**Kick-off: six-axis robot arm for MIG welding and heavy handling**

We build robots and sell them through dealers, who install and service them. Their customers, makers of frames and trailers, want one floor-mounted, six-axis jointed arm that welds large frames and, with the torch off, lifts parts and fixtures.

What it must do:
- Carry 150 kg, with its centre at the tool face.
- Reach at least 2.4 m from the first axis to the wrist centre, with no dead sector round the foot.
- Turn at 90°/s or more on the three main axes, and 150°/s or more on the wrist axes.
- Carry a MIG torch, its hose and a wire feeder of about 18 kg. No hose or cable may bend tighter than its maker allows, anywhere in the axes' travel.
- Weigh at most 1,600 kg with the welding equipment, for the dealers' lifting tackle.
- Have hard stops on the first three axes that hold at full load and speed, as ISO 10218-1 asks.
- Work three shifts among spatter and dust, at 10 to 40 °C.
- Let two of the dealer's fitters exchange a motor or the wrist on site, and zero the arm again, within one shift.

What it must fit:
- Tools: ISO 9409-1-125-6-M10.
- Floor: a steel plate 50 mm thick, let into the concrete and tapped M24 through. The eight threads lie in pairs 124 mm apart; each pair's middle is 512 mm from the first axis, on the diagonals.
- Supply: a separate 400 V cabinet, whose leads plug in at the rear of the foot.

We plan 1,000 a year, at a works cost of 28,000 euros without cabinet and power source.

We have turning, grinding, gear hobbing (no tooth grinding), sheet-metal, welding and paint shops, and mills with about a metre of travel and less height. Suppliers cover iron and light-metal foundries, forging, extrusion, plastics, electronics and drive components.

**Design reasoning**

## What 150 kg does to each joint

The payload weighs 1.47 kN. I put the shoulder 350 mm ahead of the first axis, then a 1,250 mm link and a forearm of 1,100 mm with a 55 mm drop. Stretched out, that reaches 2,701 mm. At the required 2.4 m the elbow is still bent, so the arm works clear of the straight position, where it loses a direction of movement.

At the shoulder (A2) the payload alone asks 1.47 × (1.25 + 1.10 + 0.21) = 3.8 kN m. With the arm's own weight I estimate 8.2 kN m. At A5, 210 mm behind the tool face, it asks 0.31 kN m.

A parallelogram would let the elbow's motor and reducer sit at the shoulder. They weigh 84 kg, so it would save 84 × 9.81 × 1.25 = 1.0 kN m. It would also add a rod and joints, and restrict how far the forearm folds. I keep the drive at the elbow, which then travels from -119 to 143 degrees.

## Holding up the shoulder

The largest reducer I want to buy, 480 mm across, bears 7.0 kN m continuously, so 8.2 is too much for it. It would also need a motor of 8,200 / (231 × 0.8) = 44 N m, where 27 N m serves the other main axes. A bigger drive for one joint loses on cost.

A hydraulic cylinder with two nitrogen accumulators pulls on a crank pin in the link instead. Bore 70 and rod 40 leave 2,592 mm², which at 126 bar gives 33 kN. On a 192 mm crank that is about 6 kN m. The drive keeps an estimated 3.0 kN m at most, against 4.95 rated.

The cylinder stands 340 mm to the side of the A2 seat, so its pull twists the column. Six 24 mm ribs under the dome lead that twist into the ring of the A1 seat.

## A full circle, and a hard end to it

A1 turns ±185 degrees, which closes the circle. A fixed dog and a fixed stop can't allow that. So a dog under the column drags a loose toothed ring round the base's neck, as far as 18 degrees either side of its middle, where its tooth meets a damper.

A rubber buffer's force rises as it gives way, so for the same energy and peak force it needs about twice the stroke. One-shot dampers give way at a steady force: 80 kN over 80 mm takes 6.4 kJ on A1, and 80 kN over 65 mm takes 5.2 kJ on A2. On A3, 50 kN over 35 mm takes 1.75 kJ. I estimate the worst runs at 5.5, 4.6 and 1.6 kJ.

## Keeping weight out of the wrist

Three wrist motors weigh 36 kg. Moved from the wrist centre to the forearm's tail, 385 mm behind the elbow, they take 36 × 9.81 × 1.485 = 0.52 kN m off A3. The price is three concentric shafts through the forearm.

The shafts are steel tubes of 50 × 2, 40 × 2 and 30 × 1.5 mm, with turned ends laser-welded in. They are stiff enough to need no bearing between their ends: the slowest should whirl at about 4,600 rpm, and they run at 3,600 at most. The warm aluminium forearm outgrows them by about 0.4 mm, which greased splines take up.

The same splines let the wrist pull off the forearm with its oil shut in. Twenty M8 screws hold it, and a dowel and a diamond pin locate it. Inside, bought mitre gears and toothed belts lead to A5 and A6.

## Six joints from few drives

Two motor sizes and three reducer sizes serve all six axes, which helps the cost target. The cycloidal reducers bring their own main bearings.

- **A1:** a 24:63 gear stage before 71:1 makes 186:1, and gives 3.95 kN m.
- **A2:** 231:1. At 110°/s the motor turns at 4,235 rpm, of 4,500.
- **A3:** 219:1 gives 4.7 kN m. The payload asks 1.47 × 1.31 = 1.9, before own weight.
- **A4 to A6:** 119, 119 and 89:1. The reducers' 550 N m is the limit, not the motors.

The A1 gears run at 13 m/s, so they are helical. As we grind no teeth, they are hobbed last, in steel that is already tempered, and no quench distorts them.

## Iron to the elbow, aluminium beyond

Every 10 kg at the elbow costs A2 0.12 kN m, and nearly twice that at the wrist. Forearm and wrist castings are therefore A356. Base, column and link are ductile iron, where stiffness counts for more.

At 1,000 a year, sand patterns pay back against welding and stress-relieving the same boxes, while dies for a 960 mm forearm would not. Sand casting asks for draft, cores that can be held and cleared, and thick places within reach of a riser.

The base leads its load from the A1 seat through a 14 mm cone to the rim. Eight M24 studs enter the floor plate by 40 mm. An estimated peak tilt of 49 kN m pulls at the worst stud with 2 × 49 / (8 × 0.516) = 24 kN. Tightening to 640 N m preloads each with about 150 kN or more, so the soles stay down.

The link is longer than our mills' travel. One jig guides the tools for all its bores, and its reducer faces are ground from 0.4 mm of stock. The forearm can't stand upright on the mill, so its ends are plain faces, cut with the rim of a disc cutter.

## Hoses round a full wrist

With shafts in its middle, the wrist has no room for the torch hose. The hose runs outside, in two slack loops, and is tied to a stay at the elbow so that the motor cables don't carry it. A laminate insulator keeps welding current out of the bearings.

Motor and data cables loop round A1 behind a guard. From the column, motor cables and resolver cables climb the link in a conduit each. The link's cable way has a screwed cover against spatter. A board on the column reads all six resolvers.

## Building and servicing it

The column goes onto the base with its reducer. Link and forearm follow, and each joint gets its motor as it is built. Wrist and shaft pack are built on benches. The balancer is slid onto its crank pin without pressure, pinned, and charged last. Cables go in before guards and covers. Feeder and torch are fitted on site.

Gauge cartridges zero A1 to A5, and a pin through the tool flange zeroes A6. That saves output encoders, and a dealer can do it.

## Check against the brief

- **Payload:** A2 and A5 are within their ratings by calculation, at 3.0 of 4.95 kN m and, before own weight, 0.31 of 0.55. A3 has 4.7 - 1.9 = 2.8 kN m left for its own weight, which is still to be added up. If the balancer loses its gas, though, A2 faces up to 8.2 kN m against 4.95 rated. A2's brake must then hold the arm alone. That takes 8,200 / 231 = 35.5 N m at the motor, so the main motors have brakes of 45 N m. A pressure switch must also stop the robot, and that is missed: its place on the balancer, and its lead across the balancer's pivot and A1 to the cabinet, have to be worked out. Neither the switch nor the hose and cable changes below are in the model yet, and all of them must be made before release. The A4 reducer's bearings carry about 1.0 kN m at rest and an estimated double in motion, which is all they allow. To be calculated for the hardest stop, and to be tested; any excess asks for gentler stops or a larger reducer. The feeder's 18 kg stand on a 5 mm steel shelf, whose strength isn't shown and needs a calculation too.
- **Reach and full circle:** met, with 2,701 mm and 370 degrees.
- **Speeds:** met by motor speed and ratio, with 100°/s or more on the main axes and 170 or more on the wrist. At 90°/s and full load, A2 can ask its motor for 3.0 × 1.57 / 0.8 = 5.9 kW, against 4.9 rated, so that is for short moves only. A3 may reach its motor's limit as well. The motors' mean load over a working cycle must be worked out, and the duty is to be tested.
- **Mass:** met. The planning figure is 1,285 kg; adding up the pieces gives about 1,420 without cables. That leaves 180 kg of the allowed 1,600 for cables and oil, which weigh a few tens of kilos.
- **Hard stops:** to be tested. Past 155 degrees the folded wrist would meet the link. A3's damper needs 35 / 230 = 0.152 rad, or 8.7 degrees, to do its work. So the range ends at 143 degrees, the damper is met at 144, and its whole stroke is used by 153.
- **Hoses and cables:** missed. With A4 past about -240 degrees the torch hose bends too tightly, so the controller stops A4 at -230 while the torch is fitted. With the arm thrown back, the hose's lower loop is also too tight, and so is the upper one once the wrist is wound far round. The feeder's supply lead trails from the turning column to the floor, and guiding it is left to the site. It can trip someone or chafe through to the welding current, so we must supply a guide that follows A1 round. The A1 loop and the elbow conduit also bend tighter than advised at the ends of their ranges. These two and the torch hose's loops must be lengthened and checked against their makers' radii over the whole travel, which may ask for a wider guard.
- **Three shifts, spatter, 10 to 40 °C:** to be tested, once the lives of bearings, belts and seals are calculated. The belt chamber's 8 mm vents are open to dust and need filters, which the model lacks.
- **Exchange and zeroing within a shift:** to be tested. A2 and A3 lose their brakes with their motors, so the arm must be held first. A prop or locking pin for that has yet to be designed.
- **Tool face, floor plate, 400 V and rear sockets:** met, with six M10 on a 125 mm circle, M24 pairs 124 mm apart at 512 mm, 400 V motors and two sockets behind the foot.
- **Works cost:** not costed. Quotes and shop hours must be set against the 28,000 euros before release. Shared drives, sand castings, bought mitre gears, hobbed A1 gears and the lack of output encoders serve it.

The large castings are a further risk. The link's 0.4 mm of stock asks too much of the foundry: sand castings of this size vary by a millimetre or more, so its faces may not clean up. They need more stock, like the 3 mm on our other large castings, and a way to take it off. The forearm's tail corners are hard to feed, and need chills or risers of their own. First castings will be sectioned. The column is too tall to be cut upright on our mills, and needs a horizontal machine.

design.py (build123d, millimetres) builds the pieces and their assembly, and ends with product, the parts list, where each made piece names the folder of its shop programs. Its other words: bodies: what moves as one, the first standing still; joins: how the copies of a body hold; joints: a tree, each at 0 in the pose drawn; stops: copies that meet at the end of a range; loops: pins that close a linkage; couples: gears, screws, belts and cables; followers: pushed along until they touch; cables: drawn only; order: each copy with the way it comes from, and how far; show: about six seconds of the product at work; stands: false if it is held, hung or bolted down; mounted: what a wall, door or bench holds; pushed: stays until it is moved on; yearly: how many are made in a year; spec: the ratings, loads, sizes and flows of such a product; drives: what moves each axis; tools: tool points with their payload; harnesses: wires and cables with their ends, holds and runs, cut to length. Part 1 of 6:

FILE: design.py
"""Six-axis industrial robot for 150 kg, with an in-line wrist, a gas balancer and a MIG welding package.

Every link has its own frame: X along the link, Y to the robot's left, Z up when the link lies level.
"""
import math
from bisect import bisect
from collections import defaultdict, namedtuple
from contextlib import contextmanager
from functools import cache
from itertools import accumulate

from build123d import *


# ---------------------------------------------------------------- axes
SHOULDER_X, SHOULDER_Z = 350, 750
LINK_LENGTH = 1250
FOREARM, FOREARM_DROP = 1100, 55
WRIST_LENGTH = 210
POSE = {"A1": -10, "A2": -68, "A3": 100, "A4": -68, "A5": 50, "A6": 0}
RANGE = {"A1": (-185, 185), "A2": (-146, 0), "A3": (-119, 143), "A4": (-350, 350), "A5": (-125, 125), "A6": (-350, 350)}

# The soles stand on the site's floor plate, which is let into the concrete: S235, 50 thick, and tapped M24 through for the anchor studs
ANCHOR_LENGTH, ANCHOR_DEPTH = 120, 40  # a stud, and how much of it is screwed into the plate

COLUMN = Pos(0, 0, ANCHOR_DEPTH) * Rot(0, 0, -90)  # the studs' lower ends lie at z = 0
BASE = COLUMN * Rot(0, 0, POSE["A1"])
LINK = COLUMN * Pos(SHOULDER_X, 0, SHOULDER_Z) * Rot(0, POSE["A2"], 0)
ARM = LINK * Pos(LINK_LENGTH, 0, 0) * Rot(0, POSE["A3"], 0)
FORK = ARM * Pos(FOREARM, 0, -FOREARM_DROP) * Rot(POSE["A4"], 0, 0)
SWING = FORK * Rot(0, POSE["A5"], 0)
FLANGE = SWING * Pos(WRIST_LENGTH, 0, 0) * Rot(POSE["A6"], 0, 0)
FORE, AFT, LEFT, RIGHT, UP, DOWN = (1, 0, 0), (-1, 0, 0), (0, 1, 0), (0, -1, 0), (0, 0, 1), (0, 0, -1)

# ---------------------------------------------------------------- shop standards
STOCK, THIN_STOCK = 3, 2  # left on machined faces of large and small castings
DRAFT = 1.5
LEAD_IN = 0.8
MILLED_PLAY = 0.03  # pilot bores that are too large for the boring head are milled so far over size, which is within H7
PRESS, DRIVE_FIT, SLIP = 0.011, 0.04, 0.04  # on the diameter: bearing rings and keyed hubs; what holds by its fit alone; pilots and bonded seats
CUP_FIT, RACE_FIT, TRACK_FIT = 0.018, 0.005, 0.02  # under size: the N6 bore of a drawn needle cup, its h5 raceway, and the h8 track of a lip seal
WARM_FIT = 0.00045  # of the diameter: a steel ring so tight in aluminium still holds at 65 C
PITCH = {3: 0.5, 4: 0.7, 5: 0.8, 6: 1, 8: 1.25, 10: 1.5, 12: 1.75, 16: 2, 20: 2.5, 24: 3}
CLEAR = {3: 3.4, 4: 4.5, 5: 5.5, 6: 6.6, 8: 9, 10: 11, 12: 13.5, 16: 17.5, 24: 26}
CAP_HEAD = {3: (5.5, 2.5), 4: (7, 3), 5: (8.5, 4), 6: (10, 5), 8: (13, 6), 10: (16, 8), 12: (18, 10), 16: (24, 14)}  # ISO 4762 head and key
TOOTHED_WASHER = {6: (6.4, 11, 0.7), 8: (8.4, 15, 0.8)}  # DIN 6798 A, pressed flat: bore, outside and thickness
CLINCH = {5: (6.4, 8.7, 2), 6: (8.8, 11, 4), 8: (10.5, 12.7, 5.5)}  # self-clinching nuts: hole, body and height
STANDING = (Align.CENTER, Align.CENTER, Align.MIN)
HANGING = (Align.CENTER, Align.CENTER, Align.MAX)

# ---------------------------------------------------------------- features
# Holes start on their face, whose normal points out of the metal. kind: drill, tap, ream, jig ream (to its full depth) or flat (a counterbore or spot face).
# over: how far the metal may stand above the face.
Holes = namedtuple("Holes", "name face spots d depth kind over pitch", defaults=("drill", 0, None))
# A seat is a round face with the bore above it, opened from the cored size. fit: finished to H7, with a lead-in.
Seat = namedtuple("Seat", "name face d height cored fit", defaults=(0, False))
# A pad is a strip faced flat, long in its face's x. cored: it is the floor of a pocket with a hole in the middle.
Pad = namedtuple("Pad", "name face length width height cored", defaults=(False,))
PAD_CORNER = 25
# A side stands upright on the mill, and is cut with the rim of a cutter of diameter d: over length along its face's x, and up by height along its y.
Side = namedtuple("Side", "name face length height d")
DISC_D = 125


def facing(origin, normal):
    """The plane at origin that looks along normal."""
    n = Vector(normal).normalized()
    x = Vector(LEFT if abs(n.X) > 0.9 else FORE)
    return Plane(origin, x_dir=x - n * x.dot(n), z_dir=n)


def upright(origin, normal, up):
    return Plane(origin, x_dir=Vector(up).cross(Vector(normal)), z_dir=normal)


def shifted(plane, x=0, y=0, z=0, turn=0):
    return Plane(plane.location * Pos(x, y, z) * Rot(0, 0, turn))


def polar(r, angle, centre=(0, 0)):
    return centre[0] + r * math.cos(math.radians(angle)), centre[1] + r * math.sin(math.radians(angle))


def ring(pcd, count, start=0):
    return tuple(polar(pcd / 2, start + 360 * k / count) for k in range(count))


def grid(xs, ys):
    return tuple((x, y) for x in xs for y in ys)


def radial(r, angle, z):
    """The plane that looks outward from the Z axis."""
    return facing((*polar(r, angle), z), (*polar(1, angle), 0))


def outline(points, plane=Plane.XY):
    """A polygon; a third number rounds that corner."""
    with BuildSketch(plane) as sketch:
        with BuildLine():
            Polyline(*[p[:2] for p in points], close=True)
        make_face()
        for x, y, radius in (p for p in points if len(p) == 3):
            fillet(sketch.vertices().sort_by_distance((x, y, 0))[0], radius)
    return sketch.sketch


def hull(circles, plane=Plane.XY):
    """The band round circles (x, y, r), given anticlockwise. One with a negative r presses it in from outside."""
    pairs = list(zip(circles, [*circles[1:], circles[0]]))
    normals = [math.degrees(math.atan2(b[1] - a[1], b[0] - a[0]) - math.acos((a[2] - b[2]) / math.dist(a[:2], b[:2]))) for a, b in pairs]
    with BuildSketch(plane) as sketch:
        with BuildLine():
            for (a, b), before, after in zip(pairs, [normals[-1], *normals], normals):
                ThreePointArc(polar(a[2], before, a), polar(a[2], before + (after - before) % math.copysign(360, a[2]) / 2, a), polar(a[2], after, a))
                Line(polar(a[2], after, a), polar(b[2], after, b))
        make_face()
    return sketch.sketch


def oblong(length, width, corner, plane=Plane.XY):
    with BuildSketch(plane) as sketch:
        RectangleRounded(length, width, corner)
    return sketch.sketch


def stadium(length, width, plane):
    """length: between the centres of its ends."""
    with BuildSketch(plane) as sketch:
        SlotCenterToCenter(length, width)
    return sketch.sketch


def turned(profile, plane=Plane.XY, mode=Mode.ADD):
    """Revolves a profile of (r, z) about the plane's normal."""
    half = Plane(plane.origin, x_dir=plane.x_dir, z_dir=-plane.y_dir)
    return revolve(outline(profile, half), Axis(plane.origin, plane.z_dir), mode=mode)


def raised(sketch, way, height, draft=0, mode=Mode.ADD):
    """Extrudes a sketch along way; with draft it narrows as it rises."""
    face = sketch.face()
    return extrude(face if face.normal_at().dot(Vector(way)) > 0 else -face, height, taper=draft, mode=mode)


def hole_profile(holes):
    r, top, depth = holes.d / 2, holes.over, holes.depth
    point = math.tan(math.radians(20 if holes.d < 30 else 31))  # carbide drills have a point of 140 degrees, the large twist drills one of 118
    if holes.kind == "flat":
        return [(0, top), (r, top), (r, -depth), (0, -depth)]
    if holes.kind == "drill" or holes.kind == "jig ream" and holes.d < 30:
        return [(0, top), (r, top), (r, -depth), (0, -depth - r * point)]
    core, deep = pilot_hole(holes)
    if holes.kind == "jig ream":
        return [(0, top), (r, top), (r, -depth), (core / 2, -depth), (0, -depth - core / 2 * point)]
    return [(0, top), (r, top), (r, -depth), (core / 2, -depth), (core / 2, -deep), (0, -deep - core / 2 * point)]


def pilot_hole(holes):
    """Size and depth of the drill that goes before a tap or reamer."""
    if holes.kind in ("ream", "jig ream"):
        return round(holes.d - (0.2 if holes.d <= 13 else 0.5), 1), holes.depth + 1
    pitch = holes.pitch or PITCH[holes.d]
    return round(holes.d - pitch + 0.01, 1), holes.depth + 2 * pitch


def machine(*features):
    """Cuts holes, seats, sides and pads out of the part that is being built."""
    for f in features:
        if isinstance(f, Holes):
            tool = turned(hole_profile(f), mode=Mode.PRIVATE)
            with Locations(f.face), Locations(*f.spots):
                add(tool, mode=Mode.SUBTRACT)
        elif isinstance(f, Seat):
            r = f.d / 2
            mouth = [(r, f.height - LEAD_IN), (r + LEAD_IN, f.height)] if f.fit else [(r, f.height)]
            turned([(0, 0), (r, 0), *mouth, (0, f.height)], f.face, Mode.SUBTRACT)
        elif isinstance(f, Side):
            raised(stadium(f.length, f.d, Plane(f.face.offset(f.d / 2).origin, x_dir=f.face.x_dir, z_dir=f.face.y_dir)), f.face.y_dir, f.height, mode=Mode.SUBTRACT)
        else:
            raised(oblong(f.length, f.width, PAD_CORNER, f.face), f.face.z_dir, f.height, mode=Mode.SUBTRACT)


def section(x, y0, y1, z0, z1, n, parting):
    """A casting's outline across X. n: 2 is an ellipse, 6 nearly square. Both halves lean in from the parting by the draft."""
    z, half, edges = (z0 + z1) / 2, (z1 - z0) / 2, []
    turns = [k * math.pi / 400 for k in range(401)]
    rise = [abs(math.sin(t)) ** (2 / n) if 0 < k < 400 else 0 for k, t in enumerate(turns)]
    for high in (y1 - parting, y0 - parting):
        lean = math.tan(math.radians(DRAFT)) * abs(high)
        fine = [Vector(x, parting + high * r, z + (half - lean * r) * math.copysign(abs(math.cos(t)) ** (2 / n), math.cos(t))) for t, r in zip(turns, rise)]
        run = [0, *accumulate((b - a).length for a, b in zip(fine, fine[1:]))]
        spots = [(bisect(run, s) - 1, s) for s in (run[-1] * k / 16 for k in range(1, 16))]
        points = [fine[0], *(fine[i] + (fine[i + 1] - fine[i]) * ((s - run[i]) / (run[i + 1] - run[i])) for i, s in spots), fine[-1]]
        ways = [Vector(0, way * high, -lean).normalized() * (run[-1] / 16) for way in (1, -1)]
        edges.append(Edge.make_spline(points, ways, parameters=list(range(17)), scale=False))
    return Wire(edges)


def flowing(rows, parting=0, count=16):
    """A smooth solid along X through rows (x, y0, y1, z0, z1, n), lofted at even steps so that it doesn't bulge."""
    steps = [b[0] - a[0] for a, b in zip(rows, rows[1:])]
    rates = [[(v - u) / h for u, v in zip(a, b)] for a, b, h in zip(rows, rows[1:], steps)]
    slopes = [rates[0], *([2 * p * q / (p + q) if p * q > 0 else 0 for p, q in zip(a, b)] for a, b in zip(rates, rates[1:])), rates[-1]]
    wires = []
    for i in range(count):
        x = rows[0][0] + i * sum(steps) / (count - 1)
        k = min(bisect([r[0] for r in rows], x), len(steps)) - 1
        t, h = (x - rows[k][0]) / steps[k], steps[k]
        row = [(1 + 2 * t) * (1 - t) ** 2 * a + t * (1 - t) ** 2 * h * p + t * t * (3 - 2 * t) * b + t * t * (t - 1) * h * q
               for a, b, p, q in zip(rows[k], rows[k + 1], slopes[k], slopes[k + 1])]
        wires.append(section(*row, parting))
    return Solid.make_loft(wires)


def inset(rows, wall):
    return [(x, y0 + wall, y1 - wall, z0 + wall, z1 - wall, n) for x, y0, y1, z0, z1, n in rows]


def flange(start, end, up, t, height, angle=90, radius=None):
    """Folds a wall toward up; the inside radius is one thickness unless given. The bend begins on the line from start to end, and the sheet lies to its left."""
    along = Vector(end) - Vector(start)
    plane = Plane(start, x_dir=along.cross(Vector(up)), z_dir=-along)
    r, slope = radius or t, math.tan(math.radians(angle / 2))
    tip = polar(height, angle, (r * slope, 0))
    raised(outline([(-1, -t), ((r + t) * slope, -t, r + t), polar(t, angle - 90, tip), tip, (r * slope, 0, r), (-1, 0)], plane), along, along.length)


# ---------------------------------------------------------------- bought drives, in the estimated sizes of their class
# Cycloidal reducers: the case's flange lies on z = 0, pilot and tail go into the housing, and the carrier's face is at z = out.
Reducer = namedtuple("Reducer", "od flange body pilot pilot_depth tail tail_depth carrier out screw case_holes out_screw out_holes spigot shaft")
INPUT_D = 50
MAIN = Reducer(480, 45, 414, 400, 14, 380, 34, 350, 95, 16, ring(445, 20, 9), 16, ring(250, 18, 10), 160, INPUT_D)
ELBOW = Reducer(364, 35, 314, 300, 14, 280, 40, 270, 70, 12, ring(338, 20, 9), 16, ring(220, 15), 160, INPUT_D)
# Twelve M10 at 40 kN hold 3600 N m on the A4 and A5 carriers, and twelve M8 at 29 kN hold 2600 N m on A6: about twice the peak torque or more.
WRIST = Reducer(182, 18, 148, 146, 10, 138, 30, 128, 32, 8, ring(164, 16, 11.25), 10, ring(100, 12, 15), 80, 58)
HAND = WRIST._replace(out_screw=8)
SPIGOT_LENGTH = 10
DOWEL_D, DOWEL_LENGTH = 10, 20
# Servo motors, the body toward +z from z = 0: IEC 60072 flange FF215, and the usual 130 frame with its 145 bolt circle.
Motor = namedtuple("Motor", "square length flange pilot screw holes shaft shaft_length")
BIG = Motor(190, 240, 15, 180, 12, ring(215, 4, 45), 32, 58)
SMALL = Motor(130, 230, 12, 110, 8, ring(145, 4, 45), 25, 33)
MOTOR_PILOT = 4
Bearing = namedtuple("Bearing", "bore od width")
B6205, B3202, B6202, B61818 = Bearing(25, 52, 15), Bearing(15, 35, 15.9), Bearing(15, 35, 11), Bearing(90, 115, 13)
B6008, B6010 = Bearing(40, 68, 15), Bearing(50, 80, 16)
EYE_BEARING, ROD_NEEDLES, TUBE_NEEDLES = Bearing(50, 80, 40), Bearing(12, 18, 16), Bearing(25, 32, 20)
INPUT_SEAL, CARTRIDGE_SEAL, NOSE_SEAL = Bearing(INPUT_D, 72, 8), Bearing(30, 52, 7), Bearing(20, 28, 4)
GAP_SEALS = {12: Bearing(12, 19, 3), 16: Bearing(16, 22, 3), 25: Bearing(25, 32, 4)}  # between concentric shafts
GAP_SEAL_GRIP = 0.08  # the oversize of their rubber jackets
Circlip = namedtuple("Circlip", "d t groove slot band kind", defaults=("Circlip",))  # DIN 471 and DIN 472
C15, C25, C35 = Circlip(15, 1, 14.3, 1.1, 2.2), Circlip(25, 1.2, 23.9, 1.3, 3), Circlip(35, 1.5, 37, 1.6, -3.4)
C40, C52, C80 = Circlip(40, 1.75, 37.5, 1.85, 4.4), Circlip(52, 2, 55, 2.15, -4.7), Circlip(80, 2.5, 83.5, 2.65, -7)
S40, S50 = (Circlip(d, 1.5, d - 1, 1.6, 2.3, "Snap ring") for d in (40, 50))  # of flat wire, for shallow grooves in hollow shafts


def reducer_seat(name, unit, face, faced, thread):
    """Face, pilot bore and bolt circle for a reducer's case."""
    cored = unit.pilot - 2 * STOCK
    return [Seat(f"{name} reducer face", face, faced, STOCK + 1, cored),
            Seat(f"{name} reducer pilot", face.offset(-unit.pilot_depth - 1), unit.pilot + MILLED_PLAY, unit.pilot_depth + 1, cored, True),
            Holes(f"{name} reducer screws", face, unit.case_holes, unit.screw, thread, "tap")]


def case_dowel(unit, face):
    """Clocks a reducer's case: it stands on the bolt circle, between two screws."""
    return Holes("Dowel", face, [(math.hypot(*unit.case_holes[0]), 0)], DOWEL_D, DOWEL_LENGTH / 2 + 1, "ream")


def plug_hole(name, face, depth):
    return Holes(name, face, [(0, 0)], 16, depth, "tap", 3, 1.5)


def motor_seat(name, face, cored, thread):
    """Pilot and screw holes for a main motor."""
    return [Seat(f"{name} motor pilot", face.offset(-MOTOR_PILOT - 1), BIG.pilot + MILLED_PLAY, MOTOR_PILOT + 1, cored, True),
            Holes(f"{name} motor screws", face, BIG.holes, BIG.screw, thread, "tap")]


# ---------------------------------------------------------------- mastering
# A gauge on one link holds a sprung pin just clear of the next. At the axis's mastering angle a probe presses the pin into a conical notch there.
MASTERING = {"A1": 0, "A2": -90, "A3": 90, "A4": 0, "A5": 0, "A6": 0}
GAUGE_THREAD, GAUGE_PIN, GAUGE_GAP = 12, 4, 1.5
SHORT_REACH, MIDDLE_REACH, LONG_REACH = 12, 42, 72  # from a gauge's seat to the face that it feels
INDEX_R, INDEX_D = 69, 5  # A6 is zeroed by a pin through the tool flange into the reducer's case


def gauge_holes(name, face, wall=0):
    """The thread of a gauge, and the way for its pin through a thicker wall."""
    return [Holes(f"{name} gauge", face, [(0, 0)], GAUGE_THREAD, 14, "tap", 2), *([Holes(f"{name} gauge pin", face, [(0, 0)], GAUGE_PIN + 2, wall)] if wall else [])]


def notch(face, spot=(0, 0)):
    return Holes("Mastering notch", face, [spot], 8, 0.5, over=1)


# ---------------------------------------------------------------- crash dampers
# A1 and A2 end on one-shot dampers, which give way at a steady 80 kN. They stop links and motor from full speed, stretched out with the rated load
# and without the brake; A1 takes the longer stroke. The buffers of A3 are smaller ones, of 50 kN. A damper that has been hit is renewed.
Damper = namedtuple("Damper", "stroke lean body", defaults=(45,))
LONG_DAMPER, SHORT_DAMPER, ELBOW_DAMPER = Damper(80, 10), Damper(65, 7), Damper(35, 4, 25)
DAMPER_D, DAMPER_DOME, DAMPER_STUD = 40, 40, 12
OVERRUN = 1  # a stop touches so many degrees past its axis's range
LUG_DRAFT = 1


def damper_seat(size, plane, r, angle, side, dome):
    """The seat of a damper that stops a turn toward side. The centre of its dome lies so far along the tangent at angle; it is square to the blow at half stroke."""
    way = angle + side * (90 + size.lean)
    foot = polar(size.body + size.stroke - DAMPER_DOME, way, polar(dome, angle + side * 90, polar(r, angle)))
    face = Plane((*foot, 0), x_dir=(*polar(1, way - side * 90), 0), z_dir=(*polar(-1, way), math.radians(LUG_DRAFT)))
    return Holes("Damper stud", Plane(plane.location * face.location), [(0, 0)], DAMPER_STUD, 22, "tap", 1)


# ---------------------------------------------------------------- base
FOOT_FLAT, FOOT_CORNER, FOOT_HEIGHT = 495, 280, 120
SOLE = 3  # the casting stands on four pads of this height
GUARD_R, GUARD_TOP, GUARD_T = 455, 238, 2
GUARD_INSIDE = GUARD_R + 0.2  # room for the guard's powder coat and the base's paint
TROUGH_FLOOR, RIM_WALL = 30, 12
# A cone leads the robot's tilting moment from the A1 seat out to the anchored rim
# The 10.4 kN m of the rated load at full reach tilt the seat by 0.25 mrad, with 15 MPa in the cone and 40 at the root of its neck.
NECK_R, CONE_TOP, CONE_FOOT, CONE_WALL = 190, (208, 190), (366, TROUGH_FLOOR), 14
A1_SEAT_Z = 335
PEDESTAL_TOP, HUB_FLOOR = A1_SEAT_Z - MAIN.out, 32
ANCHOR_R, ANCHOR_SIDE, ANCHOR_Z = 512, 62, 38
CORNERS = (45, 135, 225, 315)
ANCHORS = tuple(polar(side, a + 90, polar(ANCHOR_R, a)) for a in CORNERS for side in (-ANCHOR_SIDE, ANCHOR_SIDE))
GUARD_ANGLES = tuple(range(30, 360, 60))
GUARD_SCREW_Z = (FOOT_HEIGHT + 12, GUARD_TOP - 12)
BOX_FACE = facing((-474, 0, FOOT_HEIGHT - 2), UP)
BOX_SCREWS = Holes("Connector box screws", BOX_FACE, grid([-4], [-85, 85]), 8, 16, "tap")
BASE_EARTH = Holes("Earth screw", BOX_FACE, [(-4, -40)], 8, 18, "tap")  # on the milled and masked ledge, in a window of the box's floor
LOOP_ANGLE, HANGER_ANGLE = 110, 55  # where the A1 cable loop is clamped to base and column
LOOP_FOOT = Plane((*polar(378, LOOP_ANGLE), 74), x_dir=(*polar(1, LOOP_ANGLE), 0), z_dir=UP)
CLAMP_SCREWS = grid([-38, 38], [0])
# Two lugs carry the dampers of the A1 stop. The stop's trailing ring runs on the neck and its ledge, which are both milled
A1_STOP_R, A1_STOP_Z, A1_LUG_TOP, LUG_INNER, LUG_OUTER, LUG_END = 233, 205, 228, 215, 263, 76
DOG_NOSE, TOOTH_ANGLE = 40, 12  # a flank of the dog lies flat on the ring's tooth when their middles are so many degrees apart
TRAIL_TRAVEL = RANGE["A1"][1] + OVERRUN - 180 + TOOTH_ANGLE
A1_DAMPERS = [damper_seat(LONG_DAMPER, Plane.XY.offset(A1_STOP_Z), A1_STOP_R, 180 + side * (TRAIL_TRAVEL + TOOTH_ANGLE), side, DAMPER_DOME - DOG_NOSE / 2) for side in (-1, 1)]
# The A1 oil drains through the reducer's carrier, and out through the left lug
DRAIN_R, DRAIN_ANGLE, DRAIN_Z, DRAIN_D = 158, 119, 170, 10
CARRIER_FACE = facing((0, 0, PEDESTAL_TOP), UP)
DRAIN_SEAL = Holes("Drain seal", CARRIER_FACE, [polar(DRAIN_R, DRAIN_ANGLE)], 18, 1.5, "flat")
DRAIN_PLUG = plug_hole("A1 oil drain", radial(LUG_OUTER - 4, DRAIN_ANGLE, DRAIN_Z), 14)
DRAIN_WAYS = [Holes("Drain", CARRIER_FACE, DRAIN_SEAL.spots, DRAIN_D, PEDESTAL_TOP - DRAIN_Z + 8),
              Holes("Drain", DRAIN_PLUG.face, [(0, 0)], DRAIN_D, LUG_OUTER - 4 - DRAIN_R, over=DRAIN_PLUG.over)]
BASE_DOWEL = Holes("Dowel", CARRIER_FACE, [(DRAIN_R, 0)], DOWEL_D, DOWEL_LENGTH / 2 + 1, "ream")
BASE_SOLE = [Pad("Sole", facing((0, y, 0), DOWN), 1040, 270, STOCK) for y in (-365, 365)]
BASE_UNDER = [Holes("Carrier screw seats", facing((0, 0, PEDESTAL_TOP - HUB_FLOOR - 2), DOWN), MAIN.out_holes, 28, 2, "flat", 1)]
BASE_TOP = [Seat("Carrier face", facing((0, 0, PEDESTAL_TOP), UP), 400, STOCK, MAIN.spigot - 2 * STOCK),
            Seat("Carrier pilot", facing((0, 0, PEDESTAL_TOP - SPIGOT_LENGTH - 1), UP), MAIN.spigot + MILLED_PLAY, SPIGOT_LENGTH + 1, MAIN.spigot - 2 * STOCK, True),
            Holes("Carrier screws", facing((0, 0, PEDESTAL_TOP), UP), MAIN.out_holes, CLEAR[16], HUB_FLOOR + 3),
            Pad("Connector box seat", Plane((-486, 0, FOOT_HEIGHT - 2), x_dir=LEFT, z_dir=UP), 340, 60, 5), BOX_SCREWS, BASE_EARTH, DRAIN_SEAL, BASE_DOWEL]
BASE_FEET = [Holes("Anchor seats", facing((0, 0, ANCHOR_Z + 2), UP), ANCHORS, 48, 2, "flat", 1),
             Holes("Anchor holes", facing((0, 0, ANCHOR_Z), UP), ANCHORS, 25, ANCHOR_Z + STOCK + 1)]
LOCATING_HOLES = Holes("Locating holes", facing((0, 0, ANCHOR_Z + 2), UP), [polar(ANCHOR_R, a) for a in CORNERS[1::2]], 20, ANCHOR_Z + 3, "jig ream", 1)
BASE_CLAMP = Holes("Loop clamp screws", LOOP_FOOT, CLAMP_SCREWS, 8, 16, "tap")
BASE_RIM = [Holes("Guard screw", radial(GUARD_R, a, GUARD_SCREW_Z[0]), [(0, 0)], 6, 17, "tap", 1) for a in GUARD_ANGLES]


def foot_outline(flat, corner):
    return [(*polar(side, a + 90, polar(flat, a)), 90) for a in (0, 90, 180, 270) for side in (-corner, corner)]


@cache
def base_skin():
    with BuildPart() as skin:
        raised(outline(foot_outline(FOOT_FLAT, FOOT_CORNER), Plane.XY.offset(SOLE)), UP, PEDESTAL_TOP, 2)
        turned([(0, SOLE), (600, SOLE), (600, 22), (476, FOOT_HEIGHT, 12), (GUARD_R, FOOT_HEIGHT), (GUARD_R - 0.5, 142, 3), (441, 142, 3),
                (436, TROUGH_FLOOR, 20), (*CONE_FOOT, 40), (CONE_TOP[0] - STOCK, CONE_TOP[1] + STOCK, 4), (NECK_R + STOCK + 1, CONE_TOP[1] + STOCK, 3),
                (NECK_R + STOCK, PEDESTAL_TOP + STOCK), (0, PEDESTAL_TOP + STOCK)], mode=Mode.INTERSECT)
        for a in CORNERS:  # pockets for the anchor nuts, and the pads under them
            corner = Plane((0, 0, 0), x_dir=(*polar(1, a), 0), z_dir=UP)
            raised(oblong(160, 196, 30, shifted(corner, ANCHOR_R + 48, 0, ANCHOR_Z + 2)), UP, FOOT_HEIGHT, -3, Mode.SUBTRACT)
            raised(oblong(80, 200, 15, shifted(corner, ANCHOR_R - 8, 0, SOLE)), DOWN, SOLE + STOCK, 10)
        raised(oblong(44, 226, 8, shifted(Plane.XY, -FOOT_FLAT + 16, 0, SOLE)), UP, FOOT_HEIGHT - SOLE + 1, DRAFT)  # ledge for the connector box
        raised(oblong(120, 40, 10, shifted(LOOP_FOOT, 4)), DOWN, LOOP_FOOT.origin.Z - TROUGH_FLOOR + 5, -3)
        for side, damper in zip((-1, 1), A1_DAMPERS):
            front = [tuple(damper.face.from_local_coords((x, 0, (A1_STOP_Z - A1_LUG_TOP) * math.radians(LUG_DRAFT))))[:2] for x in (-23, 23)]
            raised(outline([*front, *(polar(r, 180 + side * LUG_END) for r in (LUG_OUTER, LUG_INNER))], Plane.XY.offset(A1_LUG_TOP)), DOWN, 105, -LUG_DRAFT)
    return skin.part


@cache
def base_rooms():
    """The hollows of cone and rim, open to the floor"""
    neck = MAIN.spigot / 2 - STOCK
    roof, knee, throat = PEDESTAL_TOP - HUB_FLOOR - 2, 16, CONE_TOP[1] - 24
    foot = round(sum(CONE_FOOT) - knee - CONE_WALL * math.sqrt(2)) + 1
    with BuildPart() as room:
        turned([(0, -50), (foot - 4, -50), (foot, SOLE), (foot - 1, knee, 10), (foot - 1 + knee - throat, throat, 30), (NECK_R - 32, throat + 16, 15), (NECK_R - 40, roof, 8),
                (neck, roof), (neck, PEDESTAL_TOP + STOCK), (neck - 4, PEDESTAL_TOP + 40), (0, PEDESTAL_TOP + 40)])
        raised(oblong(110, 30, 14, Plane((*polar(DRAIN_R + 41, DRAIN_ANGLE), DRAIN_Z - 16), x_dir=(*polar(1, DRAIN_ANGLE), 0), z_dir=UP)), UP, 60, mode=Mode.SUBTRACT)
    with BuildPart() as rim:
        raised(outline(foot_outline(FOOT_FLAT - RIM_WALL, FOOT_CORNER - 5), Plane.XY.offset(-25)), UP, FOOT_HEIGHT + 25, 2)
        turned([(447, -25), (600, -25), (600, 6), (474, FOOT_HEIGHT - 14, 8), (453, FOOT_HEIGHT - 14, 8)], mode=Mode.INTERSECT)
        for a in (*CORNERS, 180):
            raised(oblong(300, 196 + 2 * RIM_WALL, 10, Plane((*polar(ANCHOR_R, a), -25), x_dir=(*polar(1, a), 0), z_dir=UP)), UP, FOOT_HEIGHT + 25, -2, Mode.SUBTRACT)
    return room.part, rim.part


def make_base():
    with BuildPart() as base:
        add(base_skin())
        add(base_rooms(), mode=Mode.SUBTRACT)
        turned([(NECK_R, CONE_TOP[1]), (CONE_TOP[0] + 1, CONE_TOP[1]), (CONE_TOP[0] + 1, PEDESTAL_TOP + STOCK), (NECK_R, PEDESTAL_TOP + STOCK)], mode=Mode.SUBTRACT)
        machine(*BASE_SOLE, *BASE_UNDER, *BASE_TOP, *BASE_FEET, LOCATING_HOLES, BASE_CLAMP, *BASE_RIM, *A1_DAMPERS, DRAIN_PLUG, *DRAIN_WAYS)
    return base.part


# ---------------------------------------------------------------- rotating column
# A dome stands on a round skirt. The skirt's rim sweeps up on both sides of it, and runs out in the tail that carries the balancer.
SKIRT_R, SKIRT_Z, RIM_R, TAIL_R, COLUMN_WALL = 398, 292, 412, 80, 16
DRUM_R = 250
DECK_Z, CROWN_Z = 416, 426
DOME = [(360, 318), (305, 394, 110), (236, 436, 60), (0, 444)]
RIM_TOP, RIM_UNDER = [(-90, 327, 330), (-215, CROWN_Z, 40)], [(-65, 297, 380), (-235, 372, 60)]  # x, z and radius, at the parting
HOOD_TOP = [(285, 327, 120), (175, CROWN_Z, 70)]  # on the left a hood makes room for the cables
A2_SEAT_Y, DRUM_SIDE = 55, 205
A1_MOTOR = facing((-108, 81, 446), UP)
A2_MOTOR = facing((SHOULDER_X, 124, SHOULDER_Z), LEFT)
A1_SEAT = facing((0, 0, A1_SEAT_Z), DOWN)
A2_SEAT = facing((SHOULDER_X, A2_SEAT_Y, SHOULDER_Z), RIGHT)
MOTOR_WALL, A2_WALL = 24, 30  # the A2 motor's screws lie under the oil, so their holes are blind
# Pins in the link end A2 and A3
STOP_D, STOP_DEPTH = 50, 70
A2_STOP_R, A3_STOP_R = 290, 230
A2_STOP_ANGLE, A3_STOP_ANGLE = -28, 192  # where the pins stand, from the link's axis
A2_DAMPER_RISE, A2_LUG = 31, (46, 60)  # from the A2 seat to the dampers' axes; a lug's width and length
A2_DAMPERS = [damper_seat(SHORT_DAMPER, A2_SEAT.offset(A2_DAMPER_RISE), A2_STOP_R, A2_STOP_ANGLE - limit + side * OVERRUN, side, DAMPER_DOME + STOP_D / 2) for side, limit in zip((1, -1), RANGE["A2"])]
BALANCER_Y = -285
BRACKET_FOOT = facing((-305, BALANCER_Y, DECK_Z), UP)
BRACKET_SCREWS = Holes("Balancer bracket screws", BRACKET_FOOT, grid([-55, 0, 55], [-24, 24]), 16, 28, "tap")
RDC_FOOT = facing((-140, 285, 438), UP)
RDC_SCREWS = Holes("Resolver box screws", RDC_FOOT, grid([-70, 70], [-25, 25]), 5, 11, "tap")
SHELF_FACE = facing((-282, -RIM_R + STOCK, 407), RIGHT)
SHELF_SCREWS = Holes("Shelf screws", SHELF_FACE, grid([-54, -18, 18, 54], [0]), 10, 18, "tap")
PEDESTAL_FRONT, CHEEK_Y = 420, A2_SEAT_Y - STOCK
LEAN = math.tan(math.radians(DRAFT))
FRONT_CLAMP = Holes("Clamp screw", Plane((PEDESTAL_FRONT - 30 * LEAN, CHEEK_Y + 30, 385), x_dir=DOWN, z_dir=(1, LEAN, 0)), [(0, 0)], 8, 15, "tap")
HANGER_FACE = Plane((*polar(325, HANGER_ANGLE), A1_SEAT_Z), x_dir=(*polar(1, HANGER_ANGLE), 0), z_dir=DOWN)
HANGER_SCREWS = Holes("Loop hanger screws", HANGER_FACE, grid([0], [-18, 18]), 8, 14, "tap")
CABLE_WAY, CABLE_WAY_D, DECK_UNDER = facing((50, 332, DECK_Z), UP), 70, 403
COLUMN_UNDER = [*reducer_seat("A1", MAIN, A1_SEAT, 500, 29), Seat("Hanger seat", shifted(HANGER_FACE, -18), 108, STOCK + 1), HANGER_SCREWS]
COLUMN_PLUGS = [plug_hole("A1 oil filler", facing((0, -150, 438), UP), 20),
                Holes("A2 oil plugs", A2_MOTOR.offset(-6), [polar(175, a) for a in (67.5, 247.5)], 16, A2_WALL - 3, "tap", 1, 1.5)]
COLUMN_TOP = [Seat("Pinion bore", A1_MOTOR.offset(-MOTOR_WALL - 1), 90, MOTOR_WALL + 8),
              Seat("A1 motor face", A1_MOTOR, 282, 8, 90), *motor_seat("A1", A1_MOTOR, 90, MOTOR_WALL + 4),
              Pad("Resolver box seat", shifted(RDC_FOOT, 0, 30), 260, 220, STOCK + 2), RDC_SCREWS,
              Seat("Cable way", CABLE_WAY.offset(DECK_UNDER - DECK_Z - 1), CABLE_WAY_D, DECK_Z - DECK_UNDER + 7), Seat("Grommet seat", CABLE_WAY, 86, 6, CABLE_WAY_D)]
COLUMN_TAIL = [Pad("Balancer bracket seat", shifted(BRACKET_FOOT, -22, 0), 270, 190, 8), BRACKET_SCREWS]
TOOLING_HOLES = Holes("Tooling holes", BRACKET_FOOT, [(-55, -24), (-55, 24), (0, -24), (55, 24)], 8, 42, over=8)
COLUMN_RIGHT = [*reducer_seat("A2", MAIN, A2_SEAT, 506, 29), case_dowel(MAIN, A2_SEAT)]
COLUMN_SHELF = [Pad("Shelf seat", facing((-140, SHELF_FACE.origin.Y, 362), RIGHT), 560, 150, STOCK), SHELF_SCREWS]
COLUMN_LEFT = [Seat("A2 motor face", A2_MOTOR, 266, STOCK + 1, 56), *motor_seat("A2", A2_MOTOR, 56, 18),
               Seat("A2 input seal", A2_MOTOR.offset(-MOTOR_PILOT - 1 - INPUT_SEAL.width), INPUT_SEAL.od, INPUT_SEAL.width, 56, True), COLUMN_PLUGS[1]]
DATUM_PAD = facing((20, RIM_R - STOCK, 358), LEFT)  # it takes the gate
COLUMN_EDGE = [Pad("Datum face", shifted(DATUM_PAD, -20, 10), 230, 140, STOCK)]
A1_GAUGE_SPOT, CARRIER_BACK = (-90, -120), 3.1 - MAIN.tail_depth  # it feels the back of the reducer's carrier, which stands with the base
COLUMN_GAUGE = gauge_holes("A1", facing((*A1_GAUGE_SPOT, A1_SEAT_Z - CARRIER_BACK + LONG_REACH), UP))
DRUM_TOP = facing((SHOULDER_X, 85, SHOULDER_Z + DRUM_R - 1), UP)
BREATHER = [Holes("A2 breather", DRUM_TOP, [(0, 0)], 12, 14, "tap", 2), Holes("Breather way", DRUM_TOP, [(0, 0)], 6, 56)]
# Three threads take the eyebolts of the lifting tackle, which come out for work
LIFTING_THREADS = [Holes("Lifting thread", facing(at, UP), [(0, 0)], 20, 38, "tap", 3) for at in ((-335, -30, 425), (170, -340, 321), (122, 340, 420))]
PEDESTAL = [(-10, 306), (PEDESTAL_FRONT, 306, 12), (PEDESTAL_FRONT, 475, 40), (535, 590), (SHOULDER_X, SHOULDER_Z), (112, 790), (60, 520, 150)]
PEDESTAL_POCKETS = [[(40, 380), (210, 380), (290, 600), (136, 760), (86, 520, 100)], [(220, 316), (394, 316), (394, 482, 20), (430, 518), (281, 482, 40)]]
# The balancer stands to one side, so its pull twists the pedestal and lifts the tail. Ribs under the dome lead both into the ring of the A1 seat
RIB_T, RIB_Z, RIB_PITCH = 24, 340, 60
DOME_RIBS = [(50, -40, 2), (215, 16, 4)]  # under pedestal and tail: their direction, how far their middle passes the axis, and their number
CHAMBER_R = 214, 218  # of the A1 gear chamber, at floor and roof: its wall widens toward the seat's ring, which feeds the dome through it


def below(line, way, draft=1, sunk=0):
    """All that lies under a line of the column's side view, from the parting toward one side."""
    bends = [(x - sunk / 3, z - sunk, r) for x, z, r in line]
    side = outline([(500, 200), (500, bends[0][1]), *bends, (-500, bends[-1][1]), (-500, 200)], Plane.XZ)
    return extrude(side, 500, dir=(0, way[1], -math.radians(draft)), mode=Mode.PRIVATE)


def column_rim(way):
    with BuildPart() as rim:
        add(below(RIM_TOP, way))
        add(below(RIM_UNDER, way, -1), mode=Mode.SUBTRACT)
        raised(hull([(0, 0, RIM_R), (TAIL_R - RIM_R + 8, TAIL_R - RIM_R, TAIL_R)], Plane.XY.offset(SKIRT_Z)), UP, 200, mode=Mode.INTERSECT)
        around = rim.faces().filter_by(lambda face: abs(face.normal_at().Z) < 0.001 and abs(face.center().Y) > 1)
        fillet(around.edges().filter_by(Axis.Z, reverse=True), 6)
    return rim.part


@cache
def column_body():
    with BuildPart() as body:
        add([below(RIM_TOP, RIGHT, sunk=2), below(HOOD_TOP, LEFT)])
        turned([(0, SKIRT_Z), (SKIRT_R - COLUMN_WALL, SKIRT_Z), (SKIRT_R, SKIRT_Z + 3), (SKIRT_R, CROWN_Z + 1, 30), (0, CROWN_Z + 1)], mode=Mode.INTERSECT)
        add([column_rim(LEFT), column_rim(RIGHT)])
        turned([(0, DOME[0][1]), *DOME])
    return body.part


@cache
def column_skin():
    cheek = CHEEK_Y
    back = facing((SHOULDER_X, 0, SHOULDER_Z), LEFT)
    with BuildPart() as shoulder:
        raised(outline(PEDESTAL, Plane.XZ.offset(-cheek)), LEFT, 245, DRAFT)
        raised(outline([(320, 330), (DRUM_SIDE - 8, 560, 200), (DRUM_SIDE - 8, 900), (320, 900)], Plane.YZ.offset(-50)), FORE, 700, mode=Mode.SUBTRACT)
        raised(outline([(PEDESTAL_FRONT + 5, 104), (240, 310), (700, 310), (700, 104)]), UP, 900, mode=Mode.SUBTRACT)
        for pocket in PEDESTAL_POCKETS:
            raised(outline(pocket, Plane.XZ.offset(-cheek - 18)), LEFT, 240, -DRAFT, Mode.SUBTRACT)
        turned([(0, cheek), (DRUM_R, cheek), (DRUM_R - 4, DRUM_SIDE, 10), (0, DRUM_SIDE)], back)
        for damper in A2_DAMPERS:  # an ear on the drum, and the lug that stands on it
            middle = damper.face.offset((A2_DAMPER_RISE - STOCK) * math.radians(LUG_DRAFT) - A2_LUG[1] / 2).origin
            spot = middle.X - SHOULDER_X, middle.Z - SHOULDER_Z
            raised(hull([(*spot, 40), (spot[0] * 0.6, spot[1] * 0.6, 62)], A2_SEAT.offset(STOCK)), LEFT, 64, 3)
            raised(oblong(*A2_LUG, 3, Plane((middle.X, cheek, middle.Z), x_dir=damper.face.x_dir, z_dir=RIGHT)), RIGHT, A2_DAMPER_RISE - STOCK + DAMPER_D / 2 + 2, LUG_DRAFT)
        floor = A2_MOTOR.origin.Y - 6
        turned([(0, floor + 6 + STOCK), (128, floor + 6 + STOCK), (131, floor), (DRUM_R - 18, floor, 10), (DRUM_R - 13, 300), (0, 300)], back, Mode.SUBTRACT)
        for a in range(0, 360, 45):  # ribs round the motor
            rib = back.rotated((0, a, 0)).offset(floor - 2)
            loft([outline([(138, -8), (240, -8), (240, 8), (138, 8)], rib), outline([(220, -5), (239, -5), (239, 5), (220, 5)], rib.offset(80))])
    with BuildPart() as skin:
        add(column_body())
        raised(oblong(70, 44, 12, DATUM_PAD.offset(STOCK)), RIGHT, 24, -5)
        for x, _ in RDC_SCREWS.spots[::2]:  # rails for the resolver box
            raised(oblong(44, 44, 9, shifted(Plane.XZ, RDC_FOOT.origin.X + x, RDC_FOOT.origin.Z + 8 - 22)), LEFT, 345, 1)
        pad = A1_MOTOR.origin
        for way, length in ((LEFT, pad.Y + 100), (RIGHT, 19)):
            raised(oblong(200, 60, 8, shifted(Plane.XZ, pad.X, pad.Z + 6 - 30)), way, length, 1)
        add(shoulder.part)
    return skin.part

@cache
def column_rooms():
    """The hollow underside with the A1 gear chamber, and the A2 gear chamber"""
    cored = MAIN.pilot / 2 - STOCK
    seat, roof = A1_SEAT_Z - STOCK, A1_MOTOR.origin.Z - MOTOR_WALL
    with BuildPart() as under:
        add([below(RIM_TOP, RIGHT, sunk=COLUMN_WALL), below(HOOD_TOP, LEFT, sunk=COLUMN_WALL)])
        turned([(0, 272), (SKIRT_R - COLUMN_WALL, 272), (SKIRT_R - COLUMN_WALL, CROWN_Z - 12, 20), (0, CROWN_Z - 12)], mode=Mode.INTERSECT)
        turned([(0, 300), (351, 300), (293, 381, 92), (240, 413), (0, 413)])
        turned([(0, seat), (246, seat), (246, 430), (0, 430)], mode=Mode.SUBTRACT)
        raised(outline([(230, RIB_Z), (340, RIB_Z), (340, 430), (230, 430)], Plane.XZ.offset(-CHEEK_Y)), LEFT, 18, mode=Mode.SUBTRACT)  # the pedestal's web runs on under the dome
        for angle, offset, count in DOME_RIBS:
            with Locations(shifted(Plane.XY, *polar(offset, angle + 90), RIB_Z, angle)), GridLocations(0, RIB_PITCH, 1, count):
                Box(RIM_R, RIB_T, CROWN_Z - RIB_Z, align=(Align.MIN, Align.CENTER, Align.MIN), mode=Mode.SUBTRACT)
        rib = shifted(Plane.XZ, RDC_FOOT.origin.X + RDC_SCREWS.spots[0][0], 398)
        raised(oblong(58, 70, 14, rib), LEFT, RIM_R, mode=Mode.SUBTRACT)  # a riser on the rim feeds the reducer's seat through this rib
        turned([(0, seat - 1), (cored, seat - 1), (cored, 378), (CHAMBER_R[0], 382, 10), (CHAMBER_R[1], 413, 10), (cored, roof, 12), (0, roof)])
        raised(oblong(110, 56, 14, shifted(HANGER_FACE.offset(STOCK), -35, 0)), UP, 24, mode=Mode.SUBTRACT)
        raised(oblong(154, 92, 22, BRACKET_FOOT.offset(-38)), UP, 50, mode=Mode.SUBTRACT)
        for eye in LIFTING_THREADS:
            turned([(0, 0), (22, 0), (22, -28, 4), (0, -28)], eye.face, Mode.SUBTRACT)
    wall = A2_SEAT_Y - A2_MOTOR.origin.Y + A2_WALL
    with BuildPart() as shoulder:
        turned([(0, 10), (cored, 10), (cored, wall, 4), (28, wall), (28, wall - A2_WALL - STOCK), (26, wall - 66), (0, wall - 66)], A2_SEAT)
    return under.part, shoulder.part


def make_rotating_column():
    with BuildPart() as column:
        add(column_skin())
        add(column_rooms(), mode=Mode.SUBTRACT)
        machine(*COLUMN_UNDER, *COLUMN_TOP, *COLUMN_TAIL, *COLUMN_RIGHT, *COLUMN_SHELF, *COLUMN_LEFT, *COLUMN_EDGE, *COLUMN_GAUGE, *BREATHER, *LIFTING_THREADS,
                *A2_DAMPERS, FRONT_CLAMP, COLUMN_PLUGS[0], TOOLING_HOLES)
    return column.part


# ---------------------------------------------------------------- link arm
LINK_PARTING = -212
HUB_R, HEAD_R = 238, 172
HUB_Y, HEAD_Y = A2_SEAT_Y - MAIN.out, -175
HUB_SIDE, RIDGE_Y, GROOVE_Y = -250, -375, -303
LINK_ROWS = [(0, -244, -52, -231, 231, 6), (230, -250, -54, -224, 224, 6), (480, -292, -98, -198, 198, 6), (830, -356, -152, -160, 160, 6),
             (1040, -369, -180, -152, 152, 6), (1250, -369, -186, -165, 165, 6)]
LINK_ROOM = [(120, -232, -80, -205, 205, 6), *inset(LINK_ROWS, 12)[1:4], (1030, -356, -193, -140, 140, 6), (1135, -350, -214, -130, 130, 6)]
HUB_FACE = facing((0, HUB_Y, 0), LEFT)
HEAD_FACE = facing((LINK_LENGTH, HEAD_Y, 0), LEFT)
CRANK_R, CRANK_LEAD, CRANK_PIN_D, CRANK_SEAT_D, CRANK_PIN_DEPTH = 192, 102, EYE_BEARING.bore, 48, 90
CRANK_FACE = facing((polar(CRANK_R, CRANK_LEAD)[0], -262, polar(CRANK_R, CRANK_LEAD)[1]), RIGHT)
KEEPER_DEPTH = 72  # a dog-point screw enters a groove of the crank pin so far in
CRANK_KEEPER = Holes("Keeper screw", Plane(Plane.XZ.location * radial(HUB_R - 1, CRANK_LEAD, -CRANK_FACE.origin.Y - KEEPER_DEPTH).location), [(0, 0)], 10, 27, "tap", 2)
LINK_STOPS = [shifted(HUB_FACE, *polar(A2_STOP_R, -A2_STOP_ANGLE)), shifted(HEAD_FACE, *polar(A3_STOP_R, -A3_STOP_ANGLE))]
# The A2 and A3 gauges stand in the link's two cups, and feel the rims of the reducers' cases
NOTCH_R = {unit: (unit.carrier + unit.body) / 4 for unit in (MAIN, ELBOW)}
LINK_GAUGES = [gauge_holes(axis, facing((x, y + 4 - MIDDLE_REACH, 0), RIGHT), MIDDLE_REACH)
               for axis, x, y in (("A2", NOTCH_R[MAIN], HUB_Y), ("A3", LINK_LENGTH - NOTCH_R[ELBOW], HEAD_Y))]
COVER_START, COVER_END, COVER_HALF = 240, 1010, 88
LINK_COVER_SCREWS = Holes("Cover screws", facing((0, RIDGE_Y, 0), RIGHT), grid(range(265, COVER_END, 240), [-81, 81]), 5, 12, "tap")
LINK_CLAMPS = Holes("Clamp screws", facing((0, GROOVE_Y, 0), RIGHT), grid([300, 900], [0]), 8, 15, "tap")
LINK_EARTH = Holes("Earth screw", LINK_CLAMPS.face.offset(2), [(440, 0)], 6, 17, "tap")  # on a boss that is ground bare and masked
# The link is one casting, longer than the mill's travel. So its bores are opened in a jig and ground, and its faces are cast with thin stock and ground
WHEEL_STOCK = 0.4
RIDGE_DRAFT, RIDGE_ROOT, RIDGE_HALF, RIDGE_SCREW_Y = 5, 230, COVER_HALF + 15, -345
RIDGE_SIDE = RIDGE_HALF + (RIDGE_SCREW_Y + RIDGE_ROOT) * math.tan(math.radians(RIDGE_DRAFT)) - WHEEL_STOCK
RIDGE_SCREWS = [Holes("Ridge screws", facing((0, RIDGE_SCREW_Y, RIDGE_SIDE * side), (0, *polar(1, side * (90 + RIDGE_DRAFT)))), grid([320, 470], [0]), 8, 15, "tap", 1) for side in (-1, 1)]
LINK_WINDOWS = [facing((x, GROOVE_Y, 0), RIGHT) for x in (560, 760)]  # core prints in the floor of the cable way
LINK_CORED, CRANK_CORED = MAIN.spigot - 10, CRANK_SEAT_D - 10
# The crank pin's boss runs down into the hub's floor, and the riser there feeds it through this solid foot
CRANK_BOSS, CRANK_CORE_DEPTH = HUB_Y - CRANK_FACE.origin.Y, 2 * CRANK_CORED
HUB_INSIDE, HEAD_INSIDE = (facing(face.offset(-HUB_FLOOR).origin, RIGHT) for face in (HUB_FACE, HEAD_FACE))
CUP_LANDS = {MAIN: 141, ELBOW: 126}  # the raised rings under the carrier screws' heads
LINK_PILOTS = [Holes("Pilot", face, [(0, 0)], unit.spigot, HUB_FLOOR + 2, over=1) for face, unit in ((HUB_FACE, MAIN), (HEAD_FACE, ELBOW))]
CARRIER_FACES = [Seat("A2 face", HUB_FACE, 368, 1), Seat("A3 face", HEAD_FACE, 278, 1)]
LINK_SEATS = [*(Seat("Screw seats", face, 2 * CUP_LANDS[unit] + 6, 1, LINK_CORED) for face, unit in ((HUB_INSIDE, MAIN), (HEAD_INSIDE, ELBOW))), Seat("Crank pin face", CRANK_FACE, 78, 1, CRANK_CORED),
              *(Seat("Spot face", shifted(holes.face, *spot), 18, 1) for holes in RIDGE_SCREWS for spot in holes.spots)]
EARTH_SEAT = Seat("Earth boss", shifted(LINK_EARTH.face, *LINK_EARTH.spots[0]), 26, 1)
STOP_BORES = [Holes("Stop pin", stop, [(0, 0)], STOP_D, STOP_DEPTH, "jig ream") for stop in LINK_STOPS]
CRANK_BORE = Holes("Crank pin bore", CRANK_FACE, [(0, 0)], CRANK_SEAT_D, CRANK_PIN_DEPTH + 2, "jig ream", 1)
LINK_BORES = [*STOP_BORES, CRANK_BORE]
LINK_HOLES = [*(Holes("Carrier screws", face, unit.out_holes, CLEAR[16], HUB_FLOOR + 2, over=1) for face, unit in ((HUB_FACE, MAIN), (HEAD_FACE, ELBOW))),
              LINK_COVER_SCREWS, LINK_CLAMPS, LINK_EARTH, *RIDGE_SCREWS, CRANK_KEEPER, *LINK_GAUGES[0], *LINK_GAUGES[1]]


@cache
def link_skin():
    out = -LINK_PARTING
    with BuildPart() as skin:
        add(flowing(LINK_ROWS, LINK_PARTING))
        turned([(0, -HUB_Y - WHEEL_STOCK), (180, -HUB_Y - WHEEL_STOCK), (184, 46), (HUB_R - 4, 46, 26), (HUB_R, out), (HUB_R - 1, -HUB_SIDE, 8), (0, -HUB_SIDE)], Plane.XZ)
        turned([(0, -HEAD_Y - WHEEL_STOCK), (137, -HEAD_Y - WHEEL_STOCK), (139, 181), (HEAD_R - 1, 181, 10), (HEAD_R, out),
                (HEAD_R - 4, 372), (0, 372)], shifted(Plane.XZ, LINK_LENGTH, 0))
        raised(oblong(880, 2 * RIDGE_HALF, 24, shifted(Plane.XZ.offset(RIDGE_ROOT), 660, 0)), RIGHT, -RIDGE_Y - RIDGE_ROOT, RIDGE_DRAFT)  # the ridge that holds the cable way
        turned([(0, WHEEL_STOCK), (33, WHEEL_STOCK), (35, -1.5), (43, -1.5), (43.5, -14), (0, -14)], CRANK_FACE)
        for stop in LINK_STOPS:
            turned([(0, 0), (42, 0, 3), (45, -50), (0, -50)], stop)
        raised(outline([(1020, -384), (1440, -252), (1440, -400), (1020, -400)], Plane.XY.offset(-200)), UP, 400, mode=Mode.SUBTRACT)  # the head's slanted mouth
        raised(oblong(1000, 140, 20, facing((680, GROOVE_Y, 0), RIGHT)), RIGHT, 90, -2, Mode.SUBTRACT)  # the cable way
        turned([(0, WHEEL_STOCK), (10, WHEEL_STOCK), (11, -4), (0, -4)], shifted(LINK_EARTH.face, *LINK_EARTH.spots[0]))
    return skin.part


def gauge_pads():
    for thread, _ in LINK_GAUGES:
        turned([(0, 0), (12, 0), (14, -24), (0, -24)], thread.face, Mode.SUBTRACT)


@cache
def link_cups():
    """The open cups of hub and head. The hub's wall is thick at its root, through which its rim is fed."""
    bore = LINK_CORED / 2
    cups = []
    for x, face, r, root, land, rim in ((0, -HUB_Y, HUB_R - 26, HUB_R - 31, CUP_LANDS[MAIN], 290), (LINK_LENGTH, -HEAD_Y, HEAD_R - 17, HEAD_R - 17, CUP_LANDS[ELBOW], 410)):
        floor = face + HUB_FLOOR
        with BuildPart() as cup:
            turned([(0, face - 40), (bore - 3, face - 40), (bore, face - WHEEL_STOCK), (bore, floor + WHEEL_STOCK), (land, floor + WHEEL_STOCK), (land + 4, floor - 1),
                    (root, floor - 1, 8), (r, 235), (r - 5, rim), (0, rim)], shifted(Plane.XZ, x, 0))
            if x:
                raised(hull([(x - 115, 0, 66), (x, 0, r - 14)], Plane.XZ.offset(floor + 30)), RIGHT, rim - floor - 35, DRAFT)
            else:
                turned([(0, 60), (47, 60), (44, WHEEL_STOCK), (46, -CRANK_BOSS), (0, -CRANK_BOSS)], CRANK_FACE, Mode.SUBTRACT)
                turned([(0, 28), (50, 28), (50, WHEEL_STOCK), (CRANK_CORED / 2, WHEEL_STOCK), (CRANK_CORED / 2, -CRANK_CORE_DEPTH, 6), (0, -CRANK_CORE_DEPTH)], CRANK_FACE)
            gauge_pads()
        cups.append(cup.part)
    return cups


@cache
def link_room():
    """The hollow of the beam"""
    with BuildPart() as room:
        add(flowing(LINK_ROOM, LINK_PARTING - 12))
        raised(oblong(400, 2 * COVER_HALF, 14, shifted(Plane.XZ.offset(200), 440, 0)), RIGHT, 100, 2)
        raised(oblong(1100, 166, 10, facing((680, GROOVE_Y + 12, 0), RIGHT)), RIGHT, 100, mode=Mode.SUBTRACT)
        for stop in LINK_STOPS:
            turned([(0, 0), (42, 0), (42, -STOP_DEPTH - 24, 30), (0, -STOP_DEPTH - 24)], stop, Mode.SUBTRACT)
            raised(oblong(14, 800, 6, stop.offset(-STOP_DEPTH - 6)), LEFT, STOP_DEPTH, mode=Mode.SUBTRACT)  # a rib ties the boss to both side walls
        gauge_pads()
    return room.part


@cache
def link_core():
    """It rests in the two cups and the two windows."""
    with BuildPart() as core:
        add(link_room())
        add(link_cups())
        for window in LINK_WINDOWS:
            raised(oblong(120, 110, 30, window.offset(20)), LEFT, 40)
    return core.part


def make_link_arm():
    with BuildPart() as link:
        add(link_skin())
        add(link_core(), mode=Mode.SUBTRACT)
        machine(*LINK_PILOTS, *LINK_BORES, *LINK_HOLES, *CARRIER_FACES, *LINK_SEATS, EARTH_SEAT)
    return link.part


# ---------------------------------------------------------------- forearm
ARM_REAR, ARM_FRONT = -245, 715
ARM_ROWS = [(ARM_REAR - STOCK, -80, 80, -277, 167, 8), (-120, -88, 88, -250, 158, 5.5), (0, -97, 104, -216, 140, 4.5), (150, -101, 114, -192, 104, 3.4),
            (300, -114, 118, -178, 68, 2.3), (480, -109, 109, -164, 54, 2), (620, -103, 103, -158, 48, 2), (ARM_FRONT + STOCK, -106, 106, -161, 51, 2)]
ARM_WALL = 11
ARM_ROOM = [(-172, -72, 72, -250, 150, 6), *inset(ARM_ROWS, ARM_WALL)[2:-1], (680, -92, 92, -147, 37, 2)]
A3_SEAT = facing((0, HEAD_Y + ELBOW.out, 0), RIGHT)
A3_MOTOR = facing((0, 62, 0), LEFT)
A3_CHAMBER = 46
ARM_NOSE = facing((ARM_FRONT, 0, -FOREARM_DROP), FORE)
ARM_TAIL = Plane((ARM_REAR, 0, -FOREARM_DROP), x_dir=RIGHT, z_dir=AFT)
BULKHEAD_X, BRIDGE_D, BRIDGE_PILOT = -193, 114, 3
# The forearm is too long to stand on the mill, so its ends are plain faces: a dowel and a diamond pin locate the wrist, and the motor plate carries the shafts' bearings
WRIST_OD, NOSE_MOUTH = 226, 164
WRIST_DOWELS = Holes("Dowels", ARM_NOSE, ring(196, 2), DOWEL_D, DOWEL_LENGTH / 2 + 1, "jig ream")
